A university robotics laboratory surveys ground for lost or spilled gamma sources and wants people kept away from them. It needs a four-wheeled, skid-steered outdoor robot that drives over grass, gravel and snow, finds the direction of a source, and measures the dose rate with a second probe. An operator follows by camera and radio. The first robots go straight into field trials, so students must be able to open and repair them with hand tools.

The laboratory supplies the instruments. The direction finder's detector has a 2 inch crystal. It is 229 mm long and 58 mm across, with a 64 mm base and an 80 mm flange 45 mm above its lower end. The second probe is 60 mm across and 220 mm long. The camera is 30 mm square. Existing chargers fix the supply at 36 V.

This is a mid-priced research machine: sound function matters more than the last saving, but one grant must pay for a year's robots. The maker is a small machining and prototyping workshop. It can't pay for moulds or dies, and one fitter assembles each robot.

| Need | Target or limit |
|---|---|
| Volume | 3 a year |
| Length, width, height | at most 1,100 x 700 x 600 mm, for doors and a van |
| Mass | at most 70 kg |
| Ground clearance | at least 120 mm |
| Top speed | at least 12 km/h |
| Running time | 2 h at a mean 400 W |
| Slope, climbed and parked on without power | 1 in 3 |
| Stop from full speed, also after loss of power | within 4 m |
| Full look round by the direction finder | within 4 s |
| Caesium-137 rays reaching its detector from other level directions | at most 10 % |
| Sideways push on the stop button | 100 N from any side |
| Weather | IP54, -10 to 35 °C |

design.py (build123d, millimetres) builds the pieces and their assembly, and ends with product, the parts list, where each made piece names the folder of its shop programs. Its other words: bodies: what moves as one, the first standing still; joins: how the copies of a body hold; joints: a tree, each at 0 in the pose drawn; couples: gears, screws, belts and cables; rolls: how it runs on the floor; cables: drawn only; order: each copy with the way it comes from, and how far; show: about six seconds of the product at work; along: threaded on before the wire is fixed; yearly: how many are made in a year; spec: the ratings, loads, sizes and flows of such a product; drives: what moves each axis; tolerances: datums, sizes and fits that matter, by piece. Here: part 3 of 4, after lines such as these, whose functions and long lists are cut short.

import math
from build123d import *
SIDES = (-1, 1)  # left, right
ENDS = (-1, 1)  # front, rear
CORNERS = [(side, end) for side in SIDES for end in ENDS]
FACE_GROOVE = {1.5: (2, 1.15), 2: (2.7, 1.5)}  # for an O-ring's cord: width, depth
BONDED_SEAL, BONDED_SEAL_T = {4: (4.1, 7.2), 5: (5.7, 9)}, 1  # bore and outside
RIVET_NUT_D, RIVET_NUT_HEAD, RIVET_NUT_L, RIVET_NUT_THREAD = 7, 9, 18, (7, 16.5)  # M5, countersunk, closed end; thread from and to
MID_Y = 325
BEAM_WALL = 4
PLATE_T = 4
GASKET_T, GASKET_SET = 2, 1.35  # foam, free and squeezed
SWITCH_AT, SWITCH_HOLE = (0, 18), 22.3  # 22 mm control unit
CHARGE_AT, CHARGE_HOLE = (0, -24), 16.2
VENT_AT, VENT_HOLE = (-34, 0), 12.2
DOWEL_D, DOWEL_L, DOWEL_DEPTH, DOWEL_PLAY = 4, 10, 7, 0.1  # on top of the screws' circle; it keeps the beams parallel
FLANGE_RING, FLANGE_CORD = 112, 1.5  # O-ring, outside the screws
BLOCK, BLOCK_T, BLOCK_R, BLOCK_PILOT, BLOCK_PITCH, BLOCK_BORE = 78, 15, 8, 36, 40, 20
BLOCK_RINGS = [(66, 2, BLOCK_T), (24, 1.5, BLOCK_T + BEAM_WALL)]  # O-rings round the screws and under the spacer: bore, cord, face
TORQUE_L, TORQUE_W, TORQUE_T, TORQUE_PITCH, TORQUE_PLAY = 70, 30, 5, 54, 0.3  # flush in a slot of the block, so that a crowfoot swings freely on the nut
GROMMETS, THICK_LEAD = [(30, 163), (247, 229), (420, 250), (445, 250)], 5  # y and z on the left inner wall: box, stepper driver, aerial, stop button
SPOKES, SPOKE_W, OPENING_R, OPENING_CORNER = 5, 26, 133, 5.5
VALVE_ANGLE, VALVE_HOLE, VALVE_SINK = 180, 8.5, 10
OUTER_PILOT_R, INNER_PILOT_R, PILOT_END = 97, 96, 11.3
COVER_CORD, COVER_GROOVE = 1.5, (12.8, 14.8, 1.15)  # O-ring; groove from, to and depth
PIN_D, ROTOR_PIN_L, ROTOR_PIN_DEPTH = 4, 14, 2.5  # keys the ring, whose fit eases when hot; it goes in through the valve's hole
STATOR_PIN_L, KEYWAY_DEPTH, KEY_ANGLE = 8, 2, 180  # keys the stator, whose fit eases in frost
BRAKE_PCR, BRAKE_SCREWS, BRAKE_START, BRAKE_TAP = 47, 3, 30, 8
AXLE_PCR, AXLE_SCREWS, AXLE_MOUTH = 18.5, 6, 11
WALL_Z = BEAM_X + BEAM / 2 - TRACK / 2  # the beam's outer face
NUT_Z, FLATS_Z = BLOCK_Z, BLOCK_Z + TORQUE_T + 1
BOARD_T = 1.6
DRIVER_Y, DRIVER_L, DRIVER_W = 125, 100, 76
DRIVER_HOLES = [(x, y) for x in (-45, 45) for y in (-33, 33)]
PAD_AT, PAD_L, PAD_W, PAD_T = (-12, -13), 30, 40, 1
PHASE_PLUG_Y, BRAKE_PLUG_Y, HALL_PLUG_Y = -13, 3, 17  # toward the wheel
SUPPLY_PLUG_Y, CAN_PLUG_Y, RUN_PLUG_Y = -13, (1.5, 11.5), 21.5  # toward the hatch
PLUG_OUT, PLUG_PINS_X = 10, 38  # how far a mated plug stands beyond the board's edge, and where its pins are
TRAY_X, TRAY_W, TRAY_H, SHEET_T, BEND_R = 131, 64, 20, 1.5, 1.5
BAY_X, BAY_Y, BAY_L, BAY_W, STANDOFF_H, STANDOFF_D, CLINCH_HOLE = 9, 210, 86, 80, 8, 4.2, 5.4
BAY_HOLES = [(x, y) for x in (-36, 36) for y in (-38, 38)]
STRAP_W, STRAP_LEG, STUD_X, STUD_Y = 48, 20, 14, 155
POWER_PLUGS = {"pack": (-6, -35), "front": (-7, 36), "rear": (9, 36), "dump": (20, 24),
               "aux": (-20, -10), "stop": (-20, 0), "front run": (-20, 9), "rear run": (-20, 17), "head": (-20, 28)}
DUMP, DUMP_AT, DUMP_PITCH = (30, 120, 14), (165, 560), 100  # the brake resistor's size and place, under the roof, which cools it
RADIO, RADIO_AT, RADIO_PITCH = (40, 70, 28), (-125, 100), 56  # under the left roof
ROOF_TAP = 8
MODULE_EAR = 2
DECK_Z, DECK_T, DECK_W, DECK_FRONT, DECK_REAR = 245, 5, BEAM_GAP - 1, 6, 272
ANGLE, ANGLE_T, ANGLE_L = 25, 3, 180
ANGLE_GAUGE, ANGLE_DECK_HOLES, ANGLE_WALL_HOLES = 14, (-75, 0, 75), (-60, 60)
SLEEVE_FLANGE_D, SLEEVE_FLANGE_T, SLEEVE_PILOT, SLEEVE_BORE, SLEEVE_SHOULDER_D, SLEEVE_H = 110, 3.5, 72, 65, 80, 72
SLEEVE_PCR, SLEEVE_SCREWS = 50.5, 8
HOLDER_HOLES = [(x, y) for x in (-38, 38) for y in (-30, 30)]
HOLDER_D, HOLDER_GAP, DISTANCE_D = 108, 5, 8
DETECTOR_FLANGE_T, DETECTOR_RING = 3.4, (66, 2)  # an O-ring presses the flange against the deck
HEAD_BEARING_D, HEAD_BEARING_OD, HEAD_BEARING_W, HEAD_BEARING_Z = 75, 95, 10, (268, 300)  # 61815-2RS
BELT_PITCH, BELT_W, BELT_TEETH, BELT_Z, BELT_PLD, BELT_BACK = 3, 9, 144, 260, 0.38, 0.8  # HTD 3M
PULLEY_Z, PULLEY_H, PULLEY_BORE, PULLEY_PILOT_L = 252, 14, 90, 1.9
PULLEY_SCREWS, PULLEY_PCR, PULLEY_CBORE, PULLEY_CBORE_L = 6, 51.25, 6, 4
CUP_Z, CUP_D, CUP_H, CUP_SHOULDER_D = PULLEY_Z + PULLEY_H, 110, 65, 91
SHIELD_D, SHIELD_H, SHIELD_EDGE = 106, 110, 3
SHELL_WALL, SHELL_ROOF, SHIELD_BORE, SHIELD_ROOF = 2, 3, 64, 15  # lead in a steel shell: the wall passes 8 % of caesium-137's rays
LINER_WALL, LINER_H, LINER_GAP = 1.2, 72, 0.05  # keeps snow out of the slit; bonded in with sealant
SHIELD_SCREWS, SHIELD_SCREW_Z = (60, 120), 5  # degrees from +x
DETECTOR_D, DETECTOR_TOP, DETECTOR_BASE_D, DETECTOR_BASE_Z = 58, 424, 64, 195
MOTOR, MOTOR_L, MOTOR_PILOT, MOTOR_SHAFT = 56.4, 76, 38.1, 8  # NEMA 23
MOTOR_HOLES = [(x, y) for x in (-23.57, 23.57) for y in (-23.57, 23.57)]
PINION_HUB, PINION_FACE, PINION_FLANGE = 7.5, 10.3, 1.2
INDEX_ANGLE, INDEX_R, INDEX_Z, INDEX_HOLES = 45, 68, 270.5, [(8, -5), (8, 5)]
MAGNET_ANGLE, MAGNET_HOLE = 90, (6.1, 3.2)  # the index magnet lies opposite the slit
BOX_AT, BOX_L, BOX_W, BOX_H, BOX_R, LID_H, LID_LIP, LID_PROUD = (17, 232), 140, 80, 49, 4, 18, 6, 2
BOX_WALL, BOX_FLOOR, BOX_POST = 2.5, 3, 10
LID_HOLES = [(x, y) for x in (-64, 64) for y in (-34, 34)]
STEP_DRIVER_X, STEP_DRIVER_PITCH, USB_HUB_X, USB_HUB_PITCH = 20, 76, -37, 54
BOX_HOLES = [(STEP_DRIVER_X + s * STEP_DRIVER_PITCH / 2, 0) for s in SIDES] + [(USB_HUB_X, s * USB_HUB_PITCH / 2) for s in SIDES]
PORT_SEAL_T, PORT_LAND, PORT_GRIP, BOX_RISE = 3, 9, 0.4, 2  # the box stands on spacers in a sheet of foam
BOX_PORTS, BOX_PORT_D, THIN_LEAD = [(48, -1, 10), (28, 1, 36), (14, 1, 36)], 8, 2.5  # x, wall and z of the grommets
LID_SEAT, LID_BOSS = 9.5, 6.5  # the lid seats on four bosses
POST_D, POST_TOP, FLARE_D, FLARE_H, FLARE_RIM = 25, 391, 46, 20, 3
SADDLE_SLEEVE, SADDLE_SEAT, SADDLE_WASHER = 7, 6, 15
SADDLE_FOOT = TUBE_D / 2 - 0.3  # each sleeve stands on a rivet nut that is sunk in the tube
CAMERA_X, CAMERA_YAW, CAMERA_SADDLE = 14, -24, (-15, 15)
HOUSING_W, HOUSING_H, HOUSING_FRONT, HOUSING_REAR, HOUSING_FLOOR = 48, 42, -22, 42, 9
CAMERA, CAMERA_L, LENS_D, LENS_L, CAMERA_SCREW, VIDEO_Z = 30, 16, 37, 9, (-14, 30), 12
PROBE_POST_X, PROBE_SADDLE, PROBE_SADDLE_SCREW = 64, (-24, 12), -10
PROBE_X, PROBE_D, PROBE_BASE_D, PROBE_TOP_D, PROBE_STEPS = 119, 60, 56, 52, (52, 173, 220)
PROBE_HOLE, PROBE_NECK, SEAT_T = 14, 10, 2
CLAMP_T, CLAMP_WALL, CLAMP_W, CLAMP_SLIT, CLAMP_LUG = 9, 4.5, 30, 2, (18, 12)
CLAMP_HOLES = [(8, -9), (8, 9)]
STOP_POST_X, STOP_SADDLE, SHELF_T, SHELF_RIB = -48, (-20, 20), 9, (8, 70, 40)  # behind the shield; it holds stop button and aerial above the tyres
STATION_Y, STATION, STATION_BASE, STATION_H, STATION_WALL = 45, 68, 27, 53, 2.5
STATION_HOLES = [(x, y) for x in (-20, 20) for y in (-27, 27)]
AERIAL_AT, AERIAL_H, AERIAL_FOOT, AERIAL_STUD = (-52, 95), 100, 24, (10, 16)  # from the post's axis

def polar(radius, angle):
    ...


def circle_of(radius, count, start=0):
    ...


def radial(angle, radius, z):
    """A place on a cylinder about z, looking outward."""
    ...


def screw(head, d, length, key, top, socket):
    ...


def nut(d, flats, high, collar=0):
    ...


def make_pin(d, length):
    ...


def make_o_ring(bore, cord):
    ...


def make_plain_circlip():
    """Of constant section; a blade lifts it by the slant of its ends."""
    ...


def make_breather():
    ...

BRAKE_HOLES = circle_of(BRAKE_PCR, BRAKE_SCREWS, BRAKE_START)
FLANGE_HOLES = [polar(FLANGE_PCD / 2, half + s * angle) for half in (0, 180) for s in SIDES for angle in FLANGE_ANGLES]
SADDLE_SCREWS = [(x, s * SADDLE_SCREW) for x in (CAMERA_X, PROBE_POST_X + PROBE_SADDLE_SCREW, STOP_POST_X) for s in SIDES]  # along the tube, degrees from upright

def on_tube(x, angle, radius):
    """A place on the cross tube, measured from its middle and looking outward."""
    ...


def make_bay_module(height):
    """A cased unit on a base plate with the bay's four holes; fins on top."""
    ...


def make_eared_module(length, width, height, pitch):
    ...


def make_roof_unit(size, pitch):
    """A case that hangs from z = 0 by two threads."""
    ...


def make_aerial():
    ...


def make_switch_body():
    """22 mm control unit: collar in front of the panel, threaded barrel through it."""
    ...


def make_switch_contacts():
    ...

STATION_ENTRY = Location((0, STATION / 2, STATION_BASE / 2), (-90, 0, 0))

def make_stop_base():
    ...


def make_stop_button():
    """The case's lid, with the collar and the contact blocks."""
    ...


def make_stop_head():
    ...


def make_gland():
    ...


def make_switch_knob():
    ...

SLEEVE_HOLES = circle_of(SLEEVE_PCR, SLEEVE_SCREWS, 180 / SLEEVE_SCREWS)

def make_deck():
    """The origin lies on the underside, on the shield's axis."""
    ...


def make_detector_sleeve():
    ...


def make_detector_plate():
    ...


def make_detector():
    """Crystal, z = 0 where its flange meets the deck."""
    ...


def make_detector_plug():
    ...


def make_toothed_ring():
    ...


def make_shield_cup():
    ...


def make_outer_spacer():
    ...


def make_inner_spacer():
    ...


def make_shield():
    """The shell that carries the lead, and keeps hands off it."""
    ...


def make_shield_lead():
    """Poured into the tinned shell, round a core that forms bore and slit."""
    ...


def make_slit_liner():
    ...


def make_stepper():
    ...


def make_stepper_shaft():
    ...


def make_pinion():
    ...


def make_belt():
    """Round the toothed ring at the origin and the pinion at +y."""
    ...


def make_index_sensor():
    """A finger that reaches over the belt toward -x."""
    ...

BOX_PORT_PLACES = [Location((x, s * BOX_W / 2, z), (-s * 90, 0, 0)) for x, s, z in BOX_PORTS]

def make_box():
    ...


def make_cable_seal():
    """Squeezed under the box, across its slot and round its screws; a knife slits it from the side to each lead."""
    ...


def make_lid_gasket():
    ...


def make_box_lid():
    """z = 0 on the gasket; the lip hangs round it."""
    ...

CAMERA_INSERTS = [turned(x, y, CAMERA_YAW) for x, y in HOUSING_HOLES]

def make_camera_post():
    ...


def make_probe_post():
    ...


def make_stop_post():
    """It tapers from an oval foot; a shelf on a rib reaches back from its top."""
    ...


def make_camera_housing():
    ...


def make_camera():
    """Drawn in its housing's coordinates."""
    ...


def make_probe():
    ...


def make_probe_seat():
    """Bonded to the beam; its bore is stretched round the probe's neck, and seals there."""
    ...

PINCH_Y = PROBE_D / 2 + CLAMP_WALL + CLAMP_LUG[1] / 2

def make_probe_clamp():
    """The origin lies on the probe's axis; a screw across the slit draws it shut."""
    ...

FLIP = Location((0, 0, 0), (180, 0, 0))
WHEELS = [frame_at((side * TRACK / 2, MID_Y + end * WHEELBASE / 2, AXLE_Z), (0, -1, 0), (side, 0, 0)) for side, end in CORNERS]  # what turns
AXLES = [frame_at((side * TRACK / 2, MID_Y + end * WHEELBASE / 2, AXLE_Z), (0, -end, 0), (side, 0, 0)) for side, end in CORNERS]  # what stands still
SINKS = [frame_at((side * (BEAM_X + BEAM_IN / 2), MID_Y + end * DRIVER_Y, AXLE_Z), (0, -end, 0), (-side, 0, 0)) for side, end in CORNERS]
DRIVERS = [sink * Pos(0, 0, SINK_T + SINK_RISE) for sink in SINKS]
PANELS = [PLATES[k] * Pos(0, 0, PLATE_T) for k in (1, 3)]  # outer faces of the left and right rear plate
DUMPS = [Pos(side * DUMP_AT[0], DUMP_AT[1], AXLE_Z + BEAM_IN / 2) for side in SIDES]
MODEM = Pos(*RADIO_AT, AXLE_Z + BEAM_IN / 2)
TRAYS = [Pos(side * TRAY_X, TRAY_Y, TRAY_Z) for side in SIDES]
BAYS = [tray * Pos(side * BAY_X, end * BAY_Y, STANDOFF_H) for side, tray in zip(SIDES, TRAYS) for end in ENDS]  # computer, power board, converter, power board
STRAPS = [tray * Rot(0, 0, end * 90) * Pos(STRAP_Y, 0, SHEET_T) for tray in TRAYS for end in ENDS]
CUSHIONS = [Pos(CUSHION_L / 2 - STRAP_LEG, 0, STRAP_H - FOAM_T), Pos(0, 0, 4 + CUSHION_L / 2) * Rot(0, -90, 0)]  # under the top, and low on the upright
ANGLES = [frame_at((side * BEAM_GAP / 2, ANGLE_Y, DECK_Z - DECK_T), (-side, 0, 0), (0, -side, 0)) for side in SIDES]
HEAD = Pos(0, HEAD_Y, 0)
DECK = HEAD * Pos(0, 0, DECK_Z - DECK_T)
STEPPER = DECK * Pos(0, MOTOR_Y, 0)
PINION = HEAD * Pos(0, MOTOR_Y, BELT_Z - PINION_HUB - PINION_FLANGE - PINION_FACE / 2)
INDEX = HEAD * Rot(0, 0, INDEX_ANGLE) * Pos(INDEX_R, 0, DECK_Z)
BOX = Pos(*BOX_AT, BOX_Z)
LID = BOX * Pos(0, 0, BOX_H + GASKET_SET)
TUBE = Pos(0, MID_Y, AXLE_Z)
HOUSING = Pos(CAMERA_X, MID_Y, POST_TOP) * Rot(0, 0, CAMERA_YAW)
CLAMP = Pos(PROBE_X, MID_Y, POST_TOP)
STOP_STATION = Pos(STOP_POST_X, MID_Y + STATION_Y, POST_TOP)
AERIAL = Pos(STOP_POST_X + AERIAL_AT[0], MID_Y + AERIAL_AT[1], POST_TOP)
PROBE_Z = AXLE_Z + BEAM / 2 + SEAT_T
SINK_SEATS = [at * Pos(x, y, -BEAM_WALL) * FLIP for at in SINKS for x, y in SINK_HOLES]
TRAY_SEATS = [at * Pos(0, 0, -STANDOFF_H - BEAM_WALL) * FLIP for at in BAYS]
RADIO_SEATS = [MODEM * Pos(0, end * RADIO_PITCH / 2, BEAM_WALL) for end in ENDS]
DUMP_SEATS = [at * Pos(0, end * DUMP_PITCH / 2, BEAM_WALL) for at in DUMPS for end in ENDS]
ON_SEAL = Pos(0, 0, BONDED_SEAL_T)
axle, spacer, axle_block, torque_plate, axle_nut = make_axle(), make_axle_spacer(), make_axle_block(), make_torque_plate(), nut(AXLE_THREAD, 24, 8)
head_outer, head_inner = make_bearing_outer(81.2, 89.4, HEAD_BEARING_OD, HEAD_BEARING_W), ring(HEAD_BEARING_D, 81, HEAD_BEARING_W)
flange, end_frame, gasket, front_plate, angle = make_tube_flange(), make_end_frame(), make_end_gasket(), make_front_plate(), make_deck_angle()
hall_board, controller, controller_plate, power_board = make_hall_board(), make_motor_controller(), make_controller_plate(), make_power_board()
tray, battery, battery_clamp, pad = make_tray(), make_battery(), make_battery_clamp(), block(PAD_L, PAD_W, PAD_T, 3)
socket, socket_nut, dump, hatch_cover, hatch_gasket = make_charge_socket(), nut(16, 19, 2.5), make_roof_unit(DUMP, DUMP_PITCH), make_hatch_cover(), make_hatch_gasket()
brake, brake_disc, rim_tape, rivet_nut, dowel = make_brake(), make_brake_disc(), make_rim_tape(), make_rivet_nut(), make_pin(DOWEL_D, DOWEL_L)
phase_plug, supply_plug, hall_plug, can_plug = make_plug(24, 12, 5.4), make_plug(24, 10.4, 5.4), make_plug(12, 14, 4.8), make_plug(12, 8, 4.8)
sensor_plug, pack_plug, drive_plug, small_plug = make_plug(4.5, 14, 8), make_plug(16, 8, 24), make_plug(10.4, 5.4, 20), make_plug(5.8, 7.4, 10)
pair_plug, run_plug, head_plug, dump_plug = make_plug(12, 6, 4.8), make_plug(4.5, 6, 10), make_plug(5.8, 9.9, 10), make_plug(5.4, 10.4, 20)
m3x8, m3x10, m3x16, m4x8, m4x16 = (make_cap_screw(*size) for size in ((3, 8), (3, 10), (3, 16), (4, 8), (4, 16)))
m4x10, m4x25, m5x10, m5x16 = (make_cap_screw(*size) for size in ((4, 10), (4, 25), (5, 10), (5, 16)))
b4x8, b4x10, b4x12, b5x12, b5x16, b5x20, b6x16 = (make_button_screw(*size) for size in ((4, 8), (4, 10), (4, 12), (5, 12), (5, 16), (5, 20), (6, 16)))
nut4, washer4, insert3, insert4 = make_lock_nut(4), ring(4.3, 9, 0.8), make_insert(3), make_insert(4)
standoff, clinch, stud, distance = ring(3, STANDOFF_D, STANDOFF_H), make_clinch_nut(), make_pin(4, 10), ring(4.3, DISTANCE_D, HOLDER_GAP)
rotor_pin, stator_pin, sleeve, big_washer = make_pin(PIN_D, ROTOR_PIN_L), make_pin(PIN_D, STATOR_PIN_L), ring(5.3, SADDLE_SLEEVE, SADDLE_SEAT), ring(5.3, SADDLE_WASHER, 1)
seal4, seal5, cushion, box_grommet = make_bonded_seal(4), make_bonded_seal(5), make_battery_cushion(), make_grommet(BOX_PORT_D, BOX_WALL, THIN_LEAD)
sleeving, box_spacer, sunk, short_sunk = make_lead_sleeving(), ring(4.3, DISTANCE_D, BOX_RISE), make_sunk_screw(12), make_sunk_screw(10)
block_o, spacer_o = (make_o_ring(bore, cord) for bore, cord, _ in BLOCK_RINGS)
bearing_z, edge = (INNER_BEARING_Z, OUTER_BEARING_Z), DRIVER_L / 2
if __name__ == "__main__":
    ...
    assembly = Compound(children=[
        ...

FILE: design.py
        *[at * Pos(a * BLOCK_PITCH / 2, b * BLOCK_PITCH / 2, WALL_Z) * b6x16 for at in AXLES for a in SIDES for b in SIDES],  # Block screw with thread lock
        *[at * Pos(0, 0, WALL_Z - BEAM_WALL - FACE_GROOVE[2][1] / 2) * block_o for at in AXLES],  # Block O-ring
        *[at * Pos(0, 0, WALL_Z - FACE_GROOVE[1.5][1] / 2) * spacer_o for at in AXLES],  # Spacer O-ring
        *[at * Pos(0, 0, NUT_Z + TORQUE_T) * FLIP * torque_plate for at in AXLES],  # Torque plate
        *[at * Pos(a * TORQUE_PITCH / 2, 0, NUT_Z) * FLIP * short_sunk for at in AXLES for a in SIDES],  # Torque plate screw with thread lock
        *[at * Pos(0, 0, NUT_Z) * FLIP * axle_nut for at in AXLES],  # Axle nut with thread lock

        *[at * controller_plate for at in SINKS],  # Controller plate
        *[at * seal4 for at in SINK_SEATS],  # Controller plate screw seal
        *[at * ON_SEAL * b4x10 for at in SINK_SEATS],  # Controller plate screw
        *[at * Pos(*PAD_AT, -PAD_T) * pad for at in DRIVERS],  # Thermal pad
        *[at * controller for at in DRIVERS],  # Motor controller
        *[at * Pos(x, y, BOARD_T) * m3x8 for at in DRIVERS for x, y in DRIVER_HOLES],  # Controller screw
        *[at * Pos(12 - edge - PLUG_OUT, PHASE_PLUG_Y, BOARD_T) * phase_plug for at in DRIVERS],  # Phase plug
        *[at * Pos(edge + PLUG_OUT - 12, SUPPLY_PLUG_Y, BOARD_T) * supply_plug for at in DRIVERS],  # Supply plug
        *[at * Pos(2 - edge, HALL_PLUG_Y, BOARD_T) * hall_plug for at in DRIVERS],  # Hall plug
        *[at * Pos(edge - 2, y, BOARD_T) * can_plug for at in DRIVERS for y in CAN_PLUG_Y],  # CAN plug
        *[at * Pos(2 - edge, BRAKE_PLUG_Y, BOARD_T) * pair_plug for at in DRIVERS],  # Brake plug
        *[at * Pos(edge - 2, RUN_PLUG_Y, BOARD_T) * pair_plug for at in DRIVERS],  # Enable plug
        *[at * dump for at in DUMPS],  # Brake resistor
        *[at * seal4 for at in DUMP_SEATS],  # Resistor screw seal
        *[at * ON_SEAL * b4x12 for at in DUMP_SEATS],  # Resistor screw
        *[at * Rot(0, 0, turn) * tray for at, turn in zip(TRAYS, (180, 0))],  # Tray
        *[at * Pos(x, y, -STANDOFF_H) * standoff for at in BAYS for x, y in BAY_HOLES],  # Standoff
        *[at * Pos(0, 0, SHEET_T - STANDOFF_H) * clinch for at in BAYS],  # Clinch nut
        *[at * seal4 for at in TRAY_SEATS],  # Tray screw seal
        *[at * ON_SEAL * b4x10 for at in TRAY_SEATS],  # Tray screw
        *[at * Pos(s * STUD_X, end * STUD_Y, 0) * stud for at in TRAYS for end in ENDS for s in SIDES],  # Stud
        *[at * Pos(0, 0, SHEET_T) * battery for at in TRAYS],  # Battery
        *[at * battery_clamp for at in STRAPS],  # Battery clamp
        *[at * place * cushion for at in STRAPS for place in CUSHIONS],  # Battery cushion
        *[at * Pos(s * STUD_X, end * STUD_Y, 2 * SHEET_T) * nut4 for at in TRAYS for end in ENDS for s in SIDES],  # Clamp nut
        BAYS[0] * make_bay_module(32),  # Computer-1
        BAYS[2] * make_bay_module(26),  # Converter-1
        *[BAYS[k] * power_board for k in (1, 3)],  # Power board
        *[at * Pos(x, y, BOARD_T if k % 2 else MODULE_EAR) * m3x8 for k, at in enumerate(BAYS) for x, y in BAY_HOLES],  # Bay screw
        *[BAYS[k] * Pos(*POWER_PLUGS["pack"], BOARD_T) * pack_plug for k in (1, 3)],  # Pack plug
        *[BAYS[k] * Pos(*POWER_PLUGS[name], BOARD_T) * drive_plug for k in (1, 3) for name in ("front", "rear")],  # Drive plug
        *[BAYS[k] * Pos(*POWER_PLUGS[name], BOARD_T) * small_plug for k in (1, 3) for name in ("stop", "aux")],  # Signal plug
        *[BAYS[k] * Pos(*POWER_PLUGS[name], BOARD_T) * run_plug for k in (1, 3) for name in ("front run", "rear run")],  # Run plug
        *[BAYS[k] * Pos(*POWER_PLUGS["head"], BOARD_T) * head_plug for k in (1, 3)],  # Head plug
        *[BAYS[k] * Pos(*POWER_PLUGS["dump"], BOARD_T) * dump_plug for k in (1, 3)],  # Resistor plug
        PANELS[0] * Pos(*SWITCH_AT) * make_switch_body(),  # Main switch-1
        PANELS[0] * Pos(*SWITCH_AT) * make_switch_knob(),  # Main switch knob-1
        PANELS[0] * Pos(*SWITCH_AT, -PLATE_T) * FLIP * nut(22, 26, 6),  # Switch nut-1
        PANELS[0] * Pos(*SWITCH_AT) * make_switch_contacts(),  # Switch contact block-1
        *[at * Pos(*CHARGE_AT) * socket for at in PANELS],  # Charge socket
        *[at * Pos(*CHARGE_AT, -PLATE_T) * FLIP * socket_nut for at in PANELS],  # Socket nut
        MODEM * make_roof_unit(RADIO, RADIO_PITCH),  # Radio-1
        *[at * seal4 for at in RADIO_SEATS],  # Radio screw seal
        *[at * ON_SEAL * b4x12 for at in RADIO_SEATS],  # Radio screw
        PANELS[1] * Pos(*VENT_AT) * make_breather(),  # Breather-1
        PANELS[1] * Pos(*VENT_AT, -PLATE_T) * FLIP * nut(12, 15, 2.8),  # Breather nut-1

        *[at * angle for at in ANGLES],  # Deck angle
        *[at * Pos(ANGLE_T, ANGLE_GAUGE, z) * Rot(0, 90, 0) * m5x16 for at in ANGLES for z in ANGLE_WALL_HOLES],  # Angle screw
        *[at * Pos(0, ANGLE_GAUGE, z) * Rot(0, 90, 0) * rivet_nut for at in ANGLES for z in ANGLE_WALL_HOLES],  # Angle nut
        DECK * make_deck(),  # Deck-1
        *[at * Pos(ANGLE_GAUGE, ANGLE_T, z) * Rot(-90, 0, 0) * m4x8 for at in ANGLES for z in ANGLE_DECK_HOLES],  # Deck screw with thread lock
        HEAD * Pos(0, 0, DECK_Z) * make_detector_sleeve(),  # Detector sleeve-1
        *[DECK * Pos(x, y, DECK_T + SLEEVE_FLANGE_T) * b4x12 for x, y in SLEEVE_HOLES],  # Sleeve screw
        DECK * make_detector(),  # Detector-1
        HEAD * Pos(0, 0, DETECTOR_BASE_Z - 2) * make_detector_plug(),  # Detector plug-1
        DECK * Pos(0, 0, -(DETECTOR_FLANGE_T + HOLDER_GAP) / 2) * make_o_ring(*DETECTOR_RING),  # Detector O-ring-1
        *[DECK * Pos(x, y, -HOLDER_GAP) * distance for x, y in HOLDER_HOLES],  # Distance ring
        DECK * Pos(0, 0, -HOLDER_GAP - DECK_T) * make_detector_plate(),  # Detector plate-1
        *[DECK * Pos(x, y, -HOLDER_GAP - DECK_T) * FLIP * m4x16 for x, y in HOLDER_HOLES],  # Detector screw
        *[HEAD * Pos(0, 0, z) * head_outer for z in HEAD_BEARING_Z],  # Shield bearing outer ring
        *[HEAD * Pos(0, 0, z) * head_inner for z in HEAD_BEARING_Z],  # Shield bearing inner ring
        HEAD * Pos(0, 0, HEAD_BEARING_Z[0] + HEAD_BEARING_W) * make_outer_spacer(),  # Outer spacer-1
        HEAD * Pos(0, 0, HEAD_BEARING_Z[0] + HEAD_BEARING_W) * make_inner_spacer(),  # Inner spacer-1
        HEAD * Pos(0, 0, HEAD_BEARING_Z[1] + HEAD_BEARING_W) * make_plain_circlip(),  # Sleeve circlip-1
        HEAD * Pos(0, 0, CUP_Z) * make_shield_cup(),  # Shield cup-1
        HEAD * radial(MAGNET_ANGLE, CUP_D / 2 - MAGNET_HOLE[1], INDEX_Z) * make_pin(6, 3),  # Index magnet-1
        HEAD * Pos(0, 0, PULLEY_Z) * make_toothed_ring(),  # Toothed ring-1
        *[HEAD * Pos(x, y, PULLEY_Z + PULLEY_CBORE_L) * FLIP * m3x16 for x, y in circle_of(PULLEY_PCR, PULLEY_SCREWS)],  # Ring screw with thread lock
        HEAD * Pos(0, 0, CUP_Z + CUP_H) * make_shield(),  # Shield-1
        HEAD * Pos(0, 0, CUP_Z + CUP_H) * make_shield_lead(),  # Shield lead-1
        HEAD * Pos(0, 0, CUP_Z + CUP_H + SHIELD_H - SHIELD_ROOF - LINER_GAP - LINER_H) * make_slit_liner(),  # Slit liner-1
        *[HEAD * radial(a, SHIELD_D / 2, CUP_Z + CUP_H + SHIELD_SCREW_Z) * b4x8 for a in SHIELD_SCREWS],  # Shield screw with thread lock
        STEPPER * make_stepper(),  # Stepper motor-1
        STEPPER * make_stepper_shaft(),  # Stepper shaft-1
        *[STEPPER * Pos(x, y, -5) * FLIP * m4x16 for x, y in MOTOR_HOLES],  # Stepper screw
        *[STEPPER * Pos(x, y, DECK_T) * washer4 for x, y in MOTOR_HOLES],  # Stepper washer
        *[STEPPER * Pos(x, y, DECK_T + 0.8) * nut4 for x, y in MOTOR_HOLES],  # Stepper nut
        PINION * make_pinion(),  # Pinion-1
        PINION * radial(0, MOTOR_SHAFT / 2 + 3.5, PINION_HUB / 2) * screw([(2, 0)], 4, 4, 2, 0, 2),  # Pinion set screw with thread lock-1
        HEAD * Pos(0, 0, BELT_Z) * make_belt(),  # Belt-1
        INDEX * make_index_sensor(),  # Index sensor-1
        *[INDEX * Pos(x, y, 3) * m3x8 for x, y in INDEX_HOLES],  # Sensor screw

        BOX * make_box(),  # Box-1
        BOX * Pos(STEP_DRIVER_X, 0, BOX_FLOOR) * make_eared_module(64, 55, 22, STEP_DRIVER_PITCH),  # Stepper driver-1
        BOX * Pos(USB_HUB_X, 0, BOX_FLOOR) * Rot(0, 0, 90) * make_eared_module(43, 24, 14, USB_HUB_PITCH),  # USB hub-1
        *[BOX * Pos(x, y, BOX_FLOOR + MODULE_EAR) * b4x12 for x, y in BOX_HOLES],  # Box screw
        *[BOX * Pos(x, y, BOX_H) * insert3 for x, y in LID_HOLES],  # Lid insert
        *[BOX * at * box_grommet for at in BOX_PORT_PLACES],  # Box grommet
        BOX * Pos(0, 0, -(BOX_RISE + PORT_SEAL_T) / 2) * make_cable_seal(),  # Cable seal-1

        *[BOX * Pos(x, y, -BOX_RISE) * box_spacer for x, y in BOX_HOLES],  # Box spacer
        LID * Pos(0, 0, -(GASKET_SET + GASKET_T) / 2) * make_lid_gasket(),  # Lid gasket-1
        LID * make_box_lid(),  # Box lid-1
        *[LID * Pos(x, y, LID_SEAT) * m3x16 for x, y in LID_HOLES],  # Lid screw
        TUBE * Pos(CAMERA_X, 0, 0) * make_camera_post(),  # Camera post-1
        TUBE * Pos(PROBE_POST_X, 0, 0) * make_probe_post(),  # Probe post-1
        TUBE * Pos(STOP_POST_X, 0, 0) * make_stop_post(),  # Stop post-1
        *[TUBE * on_tube(x, a, SADDLE_FOOT) * rivet_nut for x, a in SADDLE_SCREWS],  # Saddle nut
        *[TUBE * on_tube(x, a, SADDLE_FOOT + SADDLE_SEAT) * big_washer for x, a in SADDLE_SCREWS],  # Saddle washer
        *[TUBE * on_tube(x, a, SADDLE_FOOT + SADDLE_SEAT + 1) * b5x20 for x, a in SADDLE_SCREWS],  # Saddle screw with nylon patch
        *[TUBE * on_tube(x, a, SADDLE_FOOT) * sleeve for x, a in SADDLE_SCREWS],  # Saddle sleeve
        *[Pos(px + x, MID_Y + y, POST_TOP) * insert4 for px, holes in ((CAMERA_X, CAMERA_INSERTS), (PROBE_POST_X, CLAMP_HOLES)) for x, y in holes],  # Post insert
        *[Pos(px + x, MID_Y + y, POST_TOP + CLAMP_T) * m4x16 for px, holes in ((CAMERA_X, CAMERA_INSERTS), (PROBE_POST_X, CLAMP_HOLES)) for x, y in holes],  # Post screw
        *[STOP_STATION * Pos(x, y) * insert4 for x, y in STATION_HOLES],  # Shelf insert
        STOP_STATION * make_stop_base(),  # Emergency stop base-1
        *[STOP_STATION * Pos(x, y, STATION_WALL) * m4x10 for x, y in STATION_HOLES],  # Station screw
        STOP_STATION * STATION_ENTRY * make_gland(),  # Cable gland-1
        STOP_STATION * make_stop_button(),  # Emergency stop button-1
        STOP_STATION * make_stop_head(),  # Emergency stop head-1
        AERIAL * make_aerial(),  # Aerial-1
        AERIAL * Pos(0, 0, -SHELF_T) * FLIP * nut(AERIAL_STUD[0], 16, 5),  # Aerial nut-1
        HOUSING * make_camera_housing(),  # Camera housing-1
        HOUSING * make_camera(),  # Camera-1
        *[HOUSING * Pos(s * (HOUSING_W / 2 - 3), *CAMERA_SCREW) * Rot(0, s * 90, 0) * m3x10 for s in SIDES],  # Camera screw
        Pos(PROBE_X, MID_Y, PROBE_Z - SEAT_T) * make_probe_seat(),  # Probe seat-1
        Pos(PROBE_X, MID_Y, PROBE_Z) * make_probe(),  # Probe-1
        CLAMP * make_probe_clamp(),  # Probe clamp-1
        CLAMP * Pos(CLAMP_LUG[0] / 2, PINCH_Y, CLAMP_T / 2) * Rot(0, 90, 0) * m4x25,  # Pinch screw-1
        CLAMP * Pos(-CLAMP_LUG[0] / 2, PINCH_Y, CLAMP_T / 2) * Rot(0, -90, 0) * nut4,  # Pinch nut-1
    ])


# ================================================================ product
def made(folder, material, finish, **more):
    return {"folder": folder, "material": material, "finish": finish, **more}


def bought(name, material, finish, grams, **more):
    return {"bought": name, "material": material, "finish": finish, "grams": grams, **more}


def stainless(name):
    return {"bought": name, "material": "stainless steel 304", "finish": "stainless steel"}


def thread(male, d, pitch, start, stop):
    return {"male": male, "d": d, "pitch": pitch, "from": list(start), "to": list(stop)}


def roof_threads(pitch):
    return [thread(False, 4, 0.7, (0, end * pitch / 2, 0), (0, end * pitch / 2, -ROOF_TAP)) for end in ENDS]


def copies(name, count, group=0):
    """The copies of a piece, or the group-th run of count of them."""
    return [f"{name}-{group * count + k + 1}" for k in range(count)]


def put(names, way=None, travel=40, **more):
    names = [names] if isinstance(names, str) else names
    return {"put": names, **({"from": list(way), "travel": travel} if way else {}), **more}


def way_of(place, local=(0, 0, 1)):
    return list((place * Pos(*local)).position - place.position)


def spot(place, *local):
    return (place * Pos(*local)).position


AL, STEEL = "aluminium 6061-T6", "stainless steel 304"
HUB_MOTOR = "frameless outer-rotor hub motor 184 x 22, 36 slots, 40 magnets, 36 V 350 W, 13 N m rated, 30 N m peak, 190 rpm, commutated by Hall sensors"
TYRE = "knobby bicycle tyre 16 x 2.25 (57-305), 70 kg"
HEAD_BEARING = "thin section ball bearing 61815-2RS, 75 x 95 x 10, sealed, 12 kN"
STEPPER_NAME = "sealed hybrid stepper motor, NEMA 23 flange, 76 long, D shaft 8, 1.9 N m, 2.8 A, IP65"
STOP = "emergency stop station 68 x 68, 40 mm head, 2 NC, twist release, 60 V 3 A, IP66"
BRAKE = "spring-applied two-disc brake, flat type 120 x 25, bore 64, discs for hexagon 52, 26 N m, emergency stops of 500 J, released by 24 V 20 W, held open by 6 W"
RIVET_NUT = "closed-end countersunk rivet nut M5, 7 x 18, grip 3.5 to 6, with sealant under its head"
SWITCH = "selector switch 22 mm, 2 positions, maintained, 2 NO, IP66"
BARREL = [thread(True, 22, 1.5, (0, 0, -13), (0, 0, -0.5))]

PIECES = {
    "Left beam": made("left_beam", "aluminium 6063-T6", "aluminium"),
    "Right beam": made("right_beam", "aluminium 6063-T6", "aluminium"),
    "Cross tube": made("cross_tube", AL, "aluminium"),
    "Tube flange": made("tube_flange", AL, "aluminium"),
    "Hatch cover": made("hatch_cover", "aluminium 5052-H32", "aluminium"),
    "Hatch gasket": made("hatch_gasket", "foam", "black rubber"),
    "End frame": made("end_frame", AL, "aluminium"),
    "End gasket": made("end_gasket", "foam", "black rubber"),  # all foam is closed-cell EPDM
    "Front plate": made("front_plate", "aluminium 5052-H32", "#55565c paint"),
    "Left rear plate": made("left_rear_plate", "aluminium 5052-H32", "#55565c paint"),
    "Right rear plate": made("right_rear_plate", "aluminium 5052-H32", "#55565c paint"),
    "Rim": made("rim", AL, "aluminium"),
    "Rotor ring": made("rotor_ring", "mild steel S235", "zinc steel"),
    "Inner hub cover": made("inner_hub_cover", AL, "aluminium"),
    "Outer hub cover": made("outer_hub_cover", AL, "aluminium"),
    "Axle": made("axle", "alloy steel 42CrMo4", "zinc steel"),
    "Stator carrier": made("stator_carrier", AL, "aluminium"),
    "Axle spacer": made("axle_spacer", STEEL, "stainless steel"),
    "Axle block": made("axle_block", AL, "aluminium"),
    "Torque plate": made("torque_plate", "wear steel 450 HB", "zinc steel"),
    "Hall sensor board": made("hall_sensor_board", "FR4", "green"),
    "Motor controller": made("motor_controller", "FR4", "green"),
    "Power board": made("power_board", "FR4", "green"),
    "Controller plate": made("controller_plate", AL, "aluminium"),
    "Tray": made("tray", "aluminium 5052-H32", "aluminium"),
    "Battery clamp": made("battery_clamp", "aluminium 5052-H32", "aluminium"),
    "Battery cushion": made("battery_cushion", "foam", "black rubber"),
    "Deck angle": made("deck_angle", "aluminium 6063-T6", "aluminium"),
    "Deck": made("deck", AL, "aluminium"),
    "Detector sleeve": made("detector_sleeve", AL, "aluminium"),
    "Detector plate": made("detector_plate", AL, "aluminium"),
    "Outer spacer": made("outer_spacer", AL, "aluminium"),
    "Inner spacer": made("inner_spacer", AL, "aluminium"),
    "Shield cup": made("shield_cup", AL, "aluminium"),
    "Toothed ring": made("toothed_ring", AL, "aluminium"),
    "Shield": made("shield", "mild steel S235", "#7b7f8c paint"),
    "Slit liner": made("slit_liner", "ASA", "black plastic"),
    "Lid gasket": made("lid_gasket", "foam", "black rubber"),
    "Cable seal": made("cable_seal", "foam", "black rubber"),
    "Box": made("box", "ASA", "#a4a9b4 plastic"),
    "Box lid": made("box_lid", "ASA", "#a4a9b4 plastic"),
    "Camera post": made("camera_post", "PETG", "#1fd11f plastic"),
    "Probe post": made("probe_post", "PETG", "#1fd11f plastic"),
    "Stop post": made("stop_post", "PETG", "#1fd11f plastic"),
    "Camera housing": made("camera_housing", "ASA", "#dfe6e8 plastic"),
    "Probe clamp": made("probe_clamp", "PETG", "black plastic"),
    "Probe seat": made("probe_seat", "rubber EPDM", "black rubber"),

    "Tyre": bought(TYRE, "rubber", "black rubber", 620),
    "Inner tube": bought("inner tube 16 x 2.25 with bent car valve", "butyl rubber", "black rubber", 130, flexible=True),
    "Rim tape": bought("rubber rim tape 22 x 0.5, endless", "rubber", "black rubber", 11, flexible=True),
    "Brake": bought(BRAKE, "steel", "zinc steel", 1080, threads=[thread(False, 4, 0.7, (x, y, 0), (x, y, BRAKE_TAP)) for x, y in BRAKE_HOLES]),
    "Brake disc pair": bought(BRAKE, "friction lining", "dark grey plastic", 68),
    "Shield lead": bought("lead, 99.94 %, from ingot", "lead", "steel", 5600),
    "Rotor magnet set": bought(HUB_MOTOR, "neodymium", "nickel", 260),
    "Motor stator": bought(HUB_MOTOR, "laminated silicon steel", "steel", 880),
    "Motor winding": bought(HUB_MOTOR, "copper", "copper", 620),
    "Wheel bearing outer ring": {"bought": "BEARING 6004"},
    "Wheel bearing inner ring": {"bought": "BEARING 6004"},
    "Bore circlip": bought("bore circlip DIN 472 42 x 1.75, groove 44.5 x 1.85", "spring steel", "blackened spring steel", 5, flexible=True),
    "Shaft seal": bought("rotary shaft seal 30 x 47 x 7, type AS, nbr", "rubber", "black rubber", 16),
    "Inner cover O-ring": {"bought": f"ORING {2 * INNER_PILOT_R - 2.5}x{COVER_CORD}"},
    "Outer cover O-ring": {"bought": f"ORING {2 * OUTER_PILOT_R - 2.5}x{COVER_CORD}"},
    "Flange O-ring": {"bought": f"ORING {FLANGE_RING}x{FLANGE_CORD}"},
    **{name: {"bought": f"ORING {bore}x{cord}"} for name, (bore, cord, _) in zip(("Block O-ring", "Spacer O-ring"), BLOCK_RINGS)},
    "Detector O-ring": {"bought": "ORING {}x{}".format(*DETECTOR_RING)},
    **{name: bought("bonded seal M{}, {} x {} x 1, nitrile".format(d, *BONDED_SEAL[d]), STEEL, "stainless steel", grams) for d, grams, names in (
        (4, 0.15, ["Controller plate screw seal", "Tray screw seal", "Radio screw seal", "Resistor screw seal", "Hatch screw seal"]), (5, 0.2, ["Frame screw seal"])) for name in names},
    **{name: bought(RIVET_NUT, STEEL, "stainless steel", 3, threads=[thread(False, 5, 0.8, *[(0, 0, -z) for z in RIVET_NUT_THREAD])]) for name in ("Angle nut", "Saddle nut")},
    "Grommet": bought("membrane grommet for a 12 mm hole, 4 mm panel, grips and seals cable of 4 to 6 mm", "rubber EPDM", "black rubber", 1, flexible=True),
    "Box grommet": bought("membrane grommet for an 8 mm hole, 2.5 mm panel, grips and seals cable of 2 to 3 mm", "rubber EPDM", "black rubber", 0.5, flexible=True),
    "Lead sleeving": bought("silicone-coated glass-fibre sleeving, bore 8, wall 0.4", "silicone", "black rubber", 1.5, flexible=True),
    "Breather": bought("membrane vent plug M12x1.5 with its sealing ring, IP67", "PA6", "black plastic", 2, threads=[thread(True, 12, 1.5, (0, 0, -10), (0, 0, -0.5))]),
    "Breather nut": bought("thin panel nut M12x1.5, hexagon 15, 2.8 thick", "brass", "nickel", 2, threads=[thread(False, 12, 1.5, (0, 0, 0), (0, 0, 2.8))]),
    "Thermal pad": bought("self-adhesive silicone thermal pad 30 x 40 x 1, 3 W/mK", "silicone", "grey rubber", 3),
    "Battery": bought("lithium-ion battery pack 36 V 14 Ah (10S4P), with protection board, thermistor, fused charge lead and switch lead, 30 A", "lithium cells in PVC", "blue plastic", 2150),
    "Computer": bought("fanless single-board computer with CAN, USB, Ethernet, gyro and two fused 12 V outlets, 12 V 8 W", "aluminium", "black paint", 190),
    "Converter": bought("sealed DC-DC converter 36 V to 12 V 8 A, fused", "aluminium", "aluminium", 170),
    "Radio": bought("radio modem 2.4 GHz with two radio-stop relay contacts, 60 V 3 A, on plug-in terminals, 12 V 3 W", "aluminium", "black paint", 90, threads=roof_threads(RADIO_PITCH)),
    "Brake resistor": bought("flat aluminium-cased braking resistor 3.9 ohm, 120 x 30 x 14, for 150 W on a heat sink and 500 W for 20 s, with 15 A thermal cut-out", "aluminium", "aluminium", 110,
                             threads=roof_threads(DUMP_PITCH)),
    "Aerial": bought("flexible dipole antenna 2.4 GHz, 100 mm, sealed, on an M10x1 stud, with coaxial lead", "TPU", "black plastic", 25,
                     threads=[thread(True, AERIAL_STUD[0], 1, (0, 0, -AERIAL_STUD[1]), (0, 0, -1))]),
    "Aerial nut": stainless("ISO4035 M10x1"),
    "Main switch": bought(SWITCH, "PA6", "black plastic", 14, threads=BARREL),
    "Main switch knob": bought(SWITCH, "PA6", "black plastic", 6),
    "Emergency stop base": bought(STOP, "PC", "grey plastic", 45, threads=[thread(False, 20, 1.5, spot(STATION_ENTRY, 0, 0, 0), spot(STATION_ENTRY, 0, 0, -8))]),
    "Emergency stop button": bought(STOP, "PC", "yellow plastic", 80),
    "Cable gland": bought("cable gland M20x1.5 with reducing seal, for cable of 4 to 8 mm, IP68", "PA6", "grey plastic", 10, threads=[thread(True, 20, 1.5, (0, 0, -8), (0, 0, -0.5))]),
    "Emergency stop head": bought(STOP, "PA6", "red plastic", 14),
    "Switch nut": bought("fixing nut M22x1.5 for 22 mm switches", "PA6", "grey plastic", 3, threads=[thread(False, 22, 1.5, (0, 0, 0), (0, 0, 6))]),
    "Switch contact block": bought("clip-on two-pole contact block for 22 mm switches, 60 V 3 A", "PA6", "grey plastic", 28),
    "Charge socket": bought("sealed panel socket with cap, 16 mm, 3 pins, 60 V 7 A, IP67", "PA6", "black plastic", 10, threads=[thread(True, 16, 1, (0, 0, -12), (0, 0, -0.5))]),
    "Socket nut": bought("hex lock nut M16x1, 19 across flats, 2.5 high", "brass", "nickel", 2, threads=[thread(False, 16, 1, (0, 0, 0), (0, 0, 2.5))]),
    "Phase plug": bought("MR30 connector pair, 3 poles, 30 A, angled", "PA6", "yellow plastic", 4),
    "Supply plug": bought("XT30 connector pair, 2 poles, 30 A, angled", "PA6", "yellow plastic", 3),
    "Hall plug": bought("JST PH connector pair, 6 poles, 2 A, angled", "PA6", "white plastic", 1),
    **{name: bought("JST PH connector pair, 2 poles, 2 A, angled", "PA6", "white plastic", 0.5) for name in ("Brake plug", "Enable plug")},
    "Run plug": bought("JST PH connector pair, 2 poles, 2 A, upright", "PA6", "white plastic", 0.5),
    "Head plug": bought("JST XH connector pair, 3 poles, 3 A, upright", "PA6", "white plastic", 1),
    "Resistor plug": bought("XT30 connector pair, 2 poles, 30 A, upright, its male half on the board", "PA6", "yellow plastic", 3),
    "CAN plug": bought("JST PH connector pair, 3 poles, 2 A, angled", "PA6", "white plastic", 1),
    "Sensor plug": bought("JST PH connector pair, 6 poles, 2 A, upright", "PA6", "white plastic", 1),
    "Pack plug": bought("XT60 connector pair, 2 poles, 60 A, upright", "PA6", "yellow plastic", 7),
    "Drive plug": bought("XT30 connector pair, 2 poles, 30 A, upright", "PA6", "yellow plastic", 3),
    "Signal plug": bought("JST XH connector pair, 2 poles, 3 A, upright", "PA6", "white plastic", 1),
    "Detector": bought("2 inch NaI scintillation detector with photomultiplier and USB analyser base, 5 V 1 W", "aluminium", "black paint", 950,
                       threads=[thread(True, 12, 1, (0, 0, DETECTOR_BASE_Z - DECK_Z + DECK_T - 8), (0, 0, DETECTOR_BASE_Z - DECK_Z + DECK_T - 1))]),
    "Detector plug": bought("M12 cable plug, 4 pins, screened, IP67", "brass", "nickel", 18, threads=[thread(False, 12, 1, (0, 0, 0), (0, 0, -6))]),
    "Probe": bought("NaI gamma probe with USB analyser base, 60 x 220, 5 V 1 W", "aluminium", "black paint", 850),
    "Camera": bought("sealed camera 30 x 30 with wide lens, USB video lead and supply lead, 5 V 1 W", "aluminium", "black paint", 45,
                     threads=[thread(False, 3, 0.5, (s * CAMERA / 2, *CAMERA_SCREW), (s * (CAMERA / 2 - 6), *CAMERA_SCREW)) for s in SIDES]),
    "Shield bearing outer ring": bought(HEAD_BEARING, "bearing steel", "ground steel", 90),
    "Shield bearing inner ring": bought(HEAD_BEARING, "bearing steel", "ground steel", 55),
    "Sleeve circlip": bought("constant-section circlip without lugs for a 75 shaft, 2.4 thick, 5.8 wide, groove 72 x 2.65", "spring steel", "blackened spring steel", 25, flexible=True),
    "Saddle sleeve": bought("compression limiter sleeve for M5, 7 x 6", STEEL, "stainless steel", 0.8),
    "Saddle washer": bought("large washer ISO7093 M5, 15 x 1", STEEL, "stainless steel", 1.2),
    "Distance ring": bought("aluminium round spacer M4 x 5, plain, outside 8", "aluminium", "aluminium", 0.5),
    **{name: bought("aluminium round spacer M4 x 2, plain, outside 8", "aluminium", "aluminium", 0.2) for name in ("Box spacer", "Hatch spacer")},
    "Stepper motor": bought(STEPPER_NAME, "laminated steel", "black paint", 1040),
    "Stepper shaft": bought(STEPPER_NAME, "stainless steel 303", "ground steel", 13),
    "Pinion": bought("timing pulley HTD 3M, 24 teeth, 9 mm belt, bore 8", "aluminium 6061", "aluminium", 14,
                     threads=[thread(False, 4, 0.7, (MOTOR_SHAFT / 2, 0, PINION_HUB / 2), (8, 0, PINION_HUB / 2))]),
    "Belt": bought("timing belt HTD 3M, 3 mm pitch, 9 wide, endless, 432 long, 144 teeth", "rubber", "black rubber", 8.5, flexible=True),
    "Index sensor": bought("Hall index sensor, home switch, 5 V (4.5 to 24 V), potted", "PA6", "black plastic", 4),
    "Index magnet": {"bought": "MAGNET 6x3"},
    "Stepper driver": bought("stepper driver with USB port, enable and home inputs and a 5 V sensor outlet, 20 to 50 V 3 A", "aluminium", "black paint", 95),
    "USB hub": bought("powered four-port USB hub, 12 V", "ABS", "black plastic", 25),
    "Pinion set screw with thread lock": stainless("ISO4026 M4x4"),
    "Rotor pin": bought(f"grooved pin ISO 8745 {PIN_D} x {ROTOR_PIN_L}", STEEL, "stainless steel", 1.4),
    "Stator pin": bought(f"grooved pin ISO 8745 {PIN_D} x {STATOR_PIN_L}", STEEL, "stainless steel", 0.8),
    "Carrier screw with thread lock": {"bought": "ISO4762 M5x10"},  # steel 12.9, 7 N m
    "Axle nut with thread lock": {"bought": "ISO4035 M16x1.5"},  # 50 N m
    "Standoff": {"bought": "STANDOFF M3x8"},
    "Clinch nut": {"bought": "CLINCH M4"},
    "Stud": {"bought": "STUD M4x10"},
    "Lid insert": {"bought": "INSERT M3x6"},
    "Post insert": {"bought": "INSERT M4x8"},
    "Shelf insert": {"bought": "INSERT M4x8"},
    "Flange dowel": stainless(f"ISO2338 {DOWEL_D}x{DOWEL_L}"),
    # threads get medium thread lock, which also seals them, and the plates' countersunk heads a sealant; screws that pass through a printed piece have a nylon patch instead
    **{name: stainless(size) for size, names in {
        "ISO4762 M3x8": ["Bay screw", "Controller screw", "Sensor screw"], "ISO4762 M3x10": ["Camera screw"], "ISO4762 M3x16": ["Ring screw with thread lock", "Lid screw"],
        "ISO4762 M4x8": ["Deck screw with thread lock"], "ISO4762 M4x10": ["Brake screw with thread lock", "Station screw"], "ISO4762 M4x16": ["Stepper screw", "Post screw", "Detector screw"],
        "ISO4762 M4x25": ["Pinch screw"], "ISO4762 M5x16": ["Cover screw with thread lock", "Angle screw"], "ISO7380 M4x8": ["Shield screw with thread lock"],
        "ISO7380 M4x10": ["Tray screw", "Controller plate screw"], "ISO7380 M4x12": ["Box screw", "Radio screw", "Resistor screw", "Sleeve screw"], "ISO4017 M4x12": ["Hatch screw"],
        "ISO7380 M5x12": ["Frame screw"], "ISO7380 M5x16": ["Flange screw"], "ISO7380 M5x20": ["Saddle screw with nylon patch"], "ISO7380 M6x16": ["Block screw with thread lock"],
        "ISO10642 M4x10": ["Torque plate screw with thread lock"], "ISO10642 M4x12": ["Plate screw"],
        "ISO10511 M4": ["Clamp nut", "Stepper nut", "Pinch nut"], "ISO7089 M4": ["Stepper washer"]}.items() for name in names},
}

WHEEL_NAMES = [f"{'front' if end < 0 else 'rear'} {'left' if side < 0 else 'right'} wheel" for side, end in CORNERS]
TURNING = {"Tyre": 1, "Inner tube": 1, "Rim tape": 1, "Rim": 1, "Rotor ring": 1, "Rotor pin": 1, "Rotor magnet set": 1, "Inner hub cover": 1, "Outer hub cover": 1, "Inner cover O-ring": 1,
           "Outer cover O-ring": 1, "Cover screw with thread lock": 2 * SPOKES, "Wheel bearing outer ring": 2, "Bore circlip": 1, "Shaft seal": 1, "Brake disc pair": 1}
ABOVE, BELOW, BEHIND, AHEAD = (0, 0, 1), (0, 0, -1), (0, 1, 0), (0, -1, 0)


def sealed(name, count, group, way):
    return [put(copies(piece, count, group), way) for piece in (f"{name} seal", name)]


def controller_plugs(k):
    return [*[f"{name} plug-{k + 1}" for name in ("Phase", "Supply", "Hall", "Brake", "Enable")], *copies("CAN plug", 2, k)]


def corner_joins(k):
    n, inner, outer = k + 1, 2 * k + 1, 2 * k + 2
    return [[f"Rotor ring-{n}", f"Rim-{n}", "press"], [f"Rotor pin-{n}", f"Rim-{n}", "press"],  # the ring is shrunk into the warm rim
            [f"Stator pin-{n}", f"Stator carrier-{n}", "press"], [f"Lead sleeving-{n}", f"Axle-{n}", "glue"],
            [f"Rotor magnet set-{n}", f"Rotor ring-{n}", "glue"], [f"Motor stator-{n}", f"Stator carrier-{n}", "press"],
            [f"Wheel bearing outer ring-{inner}", f"Inner hub cover-{n}", "press"], [f"Wheel bearing outer ring-{outer}", f"Outer hub cover-{n}", "press"],
            [f"Shaft seal-{n}", f"Inner hub cover-{n}", "press"], [f"Hall sensor board-{n}", f"Motor winding-{n}", "glue"],
            [f"Sensor plug-{n}", f"Hall sensor board-{n}", "solder"], [f"Thermal pad-{n}", f"Controller plate-{n}", "glue"],
            *[[plug, f"Motor controller-{n}", "solder"] for plug in controller_plugs(k)]]


def power_plugs(k):
    return [*[f"{name} plug-{k + 1}" for name in ("Pack", "Head", "Resistor")], *[plug for name in ("Drive", "Signal", "Run") for plug in copies(f"{name} plug", 2, k)]]


def tray_joins(k):
    return ([[part, f"Tray-{k + 1}", "press"] for part in copies("Standoff", 8, k) + copies("Clinch nut", 2, k) + copies("Stud", 4, k)]
            + [[pad, f"Battery clamp-{n + 1}", "glue"] for n in (2 * k, 2 * k + 1) for pad in copies("Battery cushion", 2, n)]
            + [[plug, f"Power board-{k + 1}", "solder"] for plug in power_plugs(k)])


def wheel_steps(k):
    """Built on the bench. The axle runs in the inner bearing and the spacer before the magnets draw the stator in; a press's quill steadies its tip."""
    n, side = k + 1, CORNERS[k][0]
    out, into = (side, 0, 0), (-side, 0, 0)
    bearing = lambda j: [f"Wheel bearing outer ring-{2 * k + j}", f"Wheel bearing inner ring-{2 * k + j}"]
    return [
        {"group": f"sensor {n}", "steps": [put(f"Hall sensor board-{n}"), put(f"Sensor plug-{n}", out)]},
        {"group": f"stator {n}", "steps": [put(f"Axle-{n}"), put(f"Stator carrier-{n}", out, 60), put(copies("Carrier screw with thread lock", AXLE_SCREWS, k), out),
                                           put([f"Brake-{n}", f"Brake disc pair-{n}"], out), put(copies("Brake screw with thread lock", BRAKE_SCREWS, k), into),
                                           put(f"Stator pin-{n}", way_of(AXLES[k], (*polar(1, KEY_ANGLE), 0)), 20),
                                           put([f"Motor stator-{n}", f"Motor winding-{n}"], into, 120), put(f"@sensor {n}", into, 90),
                                           put(f"Lead sleeving-{n}", in_place="threaded")]},
        {"group": f"inner cover {n}", "steps": [put(f"Inner hub cover-{n}"), put(bearing(1), out), put(f"Bore circlip-{n}", out), put(f"Shaft seal-{n}", into),
                                                put(f"Inner cover O-ring-{n}", out)]},
        {"group": f"outer cover {n}", "steps": [put(f"Outer hub cover-{n}"), put(bearing(2), into), put(f"Outer cover O-ring-{n}", into)]},
        {"group": f"wheel {n}", "steps": [put(f"Rim-{n}"), put(f"Rotor ring-{n}", out), put(f"Rotor pin-{n}", way_of(WHEELS[k], (*polar(1, VALVE_ANGLE), 0)), 80),
                                          put(f"Rotor magnet set-{n}", out), put(f"@inner cover {n}", into), put(copies("Cover screw with thread lock", SPOKES, 2 * k), into),
                                          put(f"Axle spacer-{n}", into), put(f"@stator {n}", out, 120), put(f"@outer cover {n}", out),
                                          put(copies("Cover screw with thread lock", SPOKES, 2 * k + 1), out), put(f"Rim tape-{n}", in_place="opened")]}]


def beam_steps(k):
    """Controller and axle block go in through the beam's open end."""
    n, (side, end) = k + 1, CORNERS[k]
    out, into = (side, 0, 0), (-side, 0, 0)
    return [
        {"group": f"controller board {n}", "steps": [put(f"Motor controller-{n}"), put(controller_plugs(k), into)]},
        {"group": f"controller {n}", "steps": [put(f"Controller plate-{n}"), put(f"Thermal pad-{n}", into), put(f"@controller board {n}", into), put(copies("Controller screw", 4, k), into)]},
        put(f"@controller {n}", path=[[-side * 5, 0, 0], [0, end * 280, 0]]), *sealed("Controller plate screw", 4, k, out),
        {"group": f"block {n}", "steps": [put(f"Axle block-{n}"), put(f"Torque plate-{n}", into), put(copies("Torque plate screw with thread lock", 2, k), into),
                                          put([f"Block O-ring-{n}", f"Spacer O-ring-{n}"], out)]},
        put(f"@block {n}", path=[[-side * 8, 0, 0], [0, end * 120, 0]]), put(copies("Block screw with thread lock", 4, k), out)]


def tray_steps(k):
    n, clamps = k + 1, (2 * k + 1, 2 * k + 2)
    return [
        *[{"group": f"clamp {j}", "steps": [put(f"Battery clamp-{j}"), put(copies("Battery cushion", 2, j - 1), way_of(STRAPS[j - 1], (-1, 0, -1)))]} for j in clamps],
        {"group": f"power board {n}", "steps": [put(f"Power board-{n}"), put(power_plugs(k), ABOVE)]},
        {"group": f"tray {n}", "steps": [put(f"Tray-{n}"), put(copies("Standoff", 8, k) + copies("Stud", 4, k), BELOW), put(copies("Clinch nut", 2, k), ABOVE),
                                         put(f"Battery-{n}", ABOVE), *[put(f"@clamp {j}", ABOVE, 80) for j in clamps], put(copies("Clamp nut", 4, k), ABOVE, 80),
                                         put(("Computer-1", "Converter-1")[k], ABOVE, 80), put(f"@power board {n}", ABOVE, 80), put(copies("Bay screw", 8, k), ABOVE, 80)]},
        put(f"@tray {n}", BEHIND, 760), *sealed("Tray screw", 2, k, BELOW)]


def panel_steps(k):
    n = k + 1
    rest = ([put(["Main switch-1", "Main switch knob-1"], BEHIND), put("Switch nut-1", AHEAD), put("Switch contact block-1", AHEAD)], [put("Breather-1", BEHIND), put("Breather nut-1", AHEAD)])[k]
    return {"group": f"rear plate {n}", "steps": [put(("Left rear plate-1", "Right rear plate-1")[k]), put(f"Charge socket-{n}", BEHIND), put(f"Socket nut-{n}", AHEAD), *rest]}


def frame_steps(k):
    return [put(f"End frame-{k + 1}", (0, CORNERS[k][1], 0), 170), *sealed("Frame screw", 2, 2 * k, BELOW), *sealed("Frame screw", 2, 2 * k + 1, ABOVE)]


def end_steps(k):
    way = (0, CORNERS[k][1], 0)
    return [put(f"End gasket-{k + 1}", way, 170), put(("Front plate-1", "@rear plate 1", "Front plate-2", "@rear plate 2")[k], way, 200), put(copies("Plate screw", 4, k), way, 170)]


def hatch_steps(k):
    """Closed once the leads are plugged, before the tyres go on; in service a ring spanner reaches the screws behind them, and the cover slides up."""
    out = (SIDES[k], 0, 0)
    return [put(f"Hatch gasket-{k + 1}", path=[[SIDES[k] * 4, 0, 0], [0, 0, 250]]), put(copies("Hatch spacer", 4, k), out, 8),
            put(f"Hatch cover-{k + 1}", path=[[SIDES[k] * 4, 0, 0], [0, 0, 250]]), *sealed("Hatch screw", 4, k, out)]


shield_bearing = lambda n: [f"Shield bearing outer ring-{n}", f"Shield bearing inner ring-{n}"]
ORDER = [
    put("Cross tube-1"), put("Tube flange-1", (-1, 0, 0)), put("Tube flange-2", (1, 0, 0)),
    *[put(f"Saddle nut-{k + 1}", way_of(on_tube(x, a, 0))) for k, (x, a) in enumerate(SADDLE_SCREWS)],
    *[step for k, (side, name) in enumerate(zip(SIDES, ("Left beam-1", "Right beam-1"))) for step in (
        put([f"Flange O-ring-{k + 1}", f"Flange dowel-{k + 1}"], (side, 0, 0)), put(name, (side, 0, 0)),
        put(copies("Flange screw", len(FLANGE_HOLES), k), (side, 0, 0), 150))],  # through the hatch
    *[step for k in range(4) for step in beam_steps(k)],
    *[step for k in range(2) for step in (put(f"Brake resistor-{k + 1}", path=[[0, 0, -3], [0, 180, 0]]), *sealed("Resistor screw", 2, k, ABOVE))],
    put("Radio-1", path=[[0, 0, -3], [0, -170, 0]]), *sealed("Radio screw", 2, 0, ABOVE),
    *[step for k, side in enumerate(SIDES) for step in (
        put(copies("Angle nut", 2, k), (-side, 0, 0)), put(f"Deck angle-{k + 1}", path=[[-side * 5, 0, 0], [0, 0, 80]]), put(copies("Angle screw", 2, k), (-side, 0, 0), 30))],
    put(copies("Grommet", len(GROMMETS)), (1, 0, 0), 20),
    *[step for k in range(4) for step in wheel_steps(k)],
    *[step for k, (side, end) in enumerate(CORNERS) for step in (
        put(f"@wheel {k + 1}", (side, 0, 0), 80), put(f"Axle nut with thread lock-{k + 1}", path=[[-side * 15, 0, 0], [0, end * 240, 0]]))],
    *frame_steps(0), *frame_steps(2), *tray_steps(0), *tray_steps(1),
    {"group": "camera post", "steps": [put("Camera post-1"), put(copies("Post insert", 2, 0), ABOVE)]},
    {"group": "probe post", "steps": [put("Probe post-1"), put(copies("Post insert", 2, 1), ABOVE)]},
    {"group": "stop post", "steps": [put("Stop post-1"), put(copies("Shelf insert", 4), ABOVE)]},
    put("@camera post", ABOVE, 80), put("@probe post", ABOVE, 80), put("@stop post", ABOVE, 80),
    *[put(f"{name}-{k + 1}", way_of(on_tube(x, a, 0))) for k, (x, a) in enumerate(SADDLE_SCREWS) for name in ("Saddle sleeve", "Saddle washer", "Saddle screw with nylon patch")],
    {"group": "camera", "steps": [put("Camera housing-1"), put("Camera-1", way_of(HOUSING, (0, -1, 0))),
                                  *[put(f"Camera screw-{k + 1}", way_of(HOUSING, (s, 0, 0))) for k, s in enumerate(SIDES)]]},
    put("@camera", ABOVE), put("Probe clamp-1", ABOVE), put(copies("Post screw", 4), ABOVE, 60), put("Probe seat-1", path=[[0, 0, 5], [0, 100, 0]]), put("Probe-1", ABOVE, 160),
    put("Pinch screw-1", (1, 0, 0)), put("Pinch nut-1", (-1, 0, 0), 12),
    put("Emergency stop base-1", ABOVE), put(copies("Station screw", 4), ABOVE), put("Cable gland-1", BEHIND), put(["Emergency stop button-1", "Emergency stop head-1"], ABOVE),
    put("Aerial-1", ABOVE), put("Aerial nut-1", BELOW, 20),
    {"group": "cup", "steps": [put("Shield cup-1"), put("Index magnet-1", BEHIND), put(shield_bearing(2), BELOW, 60), put(["Outer spacer-1", "Inner spacer-1"], BELOW, 60), put(shield_bearing(1), BELOW),
                               put("Toothed ring-1", BELOW), put(copies("Ring screw with thread lock", PULLEY_SCREWS), BELOW)]},
    {"group": "box", "steps": [put("Box-1"), put(copies("Lid insert", 4), ABOVE),
                               *[put(f"Box grommet-{k + 1}", (0, s, 0)) for k, (_, s, _) in enumerate(BOX_PORTS)]]},
    {"group": "lined shield", "steps": [put("Shield-1"), put("Shield lead-1", in_place="poured"), put("Slit liner-1", BELOW, 120)]},
    {"group": "head", "steps": [put("Deck-1"), put("Detector sleeve-1", ABOVE), put(copies("Sleeve screw", SLEEVE_SCREWS), ABOVE), put("@cup", ABOVE, 80), put("Sleeve circlip-1", ABOVE),
                                put("Detector-1", BELOW, 200), put("Detector O-ring-1", BELOW, 60),
                                put(copies("Distance ring", 4), BELOW, 60), put("Detector plate-1", BELOW, 60), put(copies("Detector screw", 4), BELOW, 60),
                                put("Detector plug-1", BELOW), put(["Stepper motor-1", "Stepper shaft-1"], BELOW, 80), put(copies("Stepper screw", 4), BELOW, 100),
                                put("Pinion-1", ABOVE), put("Pinion set screw with thread lock-1", (1, 0, 0)), put(copies("Stepper washer", 4), ABOVE), put(copies("Stepper nut", 4), ABOVE),
                                put("Belt-1", in_place="wound"),  # dropped over cup and pinion, and tensioned by the motor's slots
                                put("Index sensor-1", ABOVE, 200), put(copies("Sensor screw", 2), ABOVE, 200), put("@lined shield", ABOVE, 120),
                                *[put(f"Shield screw with thread lock-{k + 1}", (*polar(1, a), 0)) for k, a in enumerate(SHIELD_SCREWS)],
                                put("Cable seal-1", ABOVE), put(copies("Box spacer", 4), ABOVE),
                                put("@box", ABOVE), put(["Stepper driver-1", "USB hub-1"], ABOVE, 70), put(copies("Box screw", 4), ABOVE, 70),
                                put("Lid gasket-1", ABOVE), put("Box lid-1", ABOVE), put(copies("Lid screw", 4), ABOVE)]},
    put("@head", ABOVE, 380), put(copies("Deck screw with thread lock", 6), BELOW, 120),
    *hatch_steps(0), *hatch_steps(1), *frame_steps(1), *frame_steps(3), panel_steps(0), panel_steps(1), *[step for k in range(4) for step in end_steps(k)],
    *[put(f"{name}-{k + 1}", in_place="opened") for k in range(4) for name in ("Inner tube", "Tyre")],  # levered over the flange
]


def lead(d, *corners):
    """A cable along a row of corners; each is rounded to 3.3 diameters, or to its own fourth number."""
    points = [Vector(*list(corner)[:3]) for corner in corners]
    ways = [(b - a).normalized() for a, b in zip(points, points[1:])]
    through = [(points[0], ways[0])]
    for corner, point, before, after in zip(corners[1:], points[1:], ways, ways[1:]):
        radius, half = [*corner, 3.3 * d][3], math.radians(before.get_angle(after)) / 2
        middle = point + (after - before).normalized() * radius * (1 / math.cos(half) - 1)
        through += [(point - before * radius * math.tan(half), before), (middle, (before + after).normalized()), (point + after * radius * math.tan(half), after)]
    through.append((points[-1], ways[-1]))
    return {"d": d, "finish": "black rubber", "through": [["frame", list(point), list(way)] for point, way in through]}


def plug_end(k, y, reach, run=0):
    """The mouth of a controller's plug, or a point so far in front of it; reach is negative toward the wheel."""
    return spot(DRIVERS[k], math.copysign(DRIVER_L / 2 + abs(reach) + run, reach), y, BOARD_T + 2.5)


def into_plug(k, y, reach, run):
    return plug_end(k, y, reach, run), plug_end(k, y, reach)
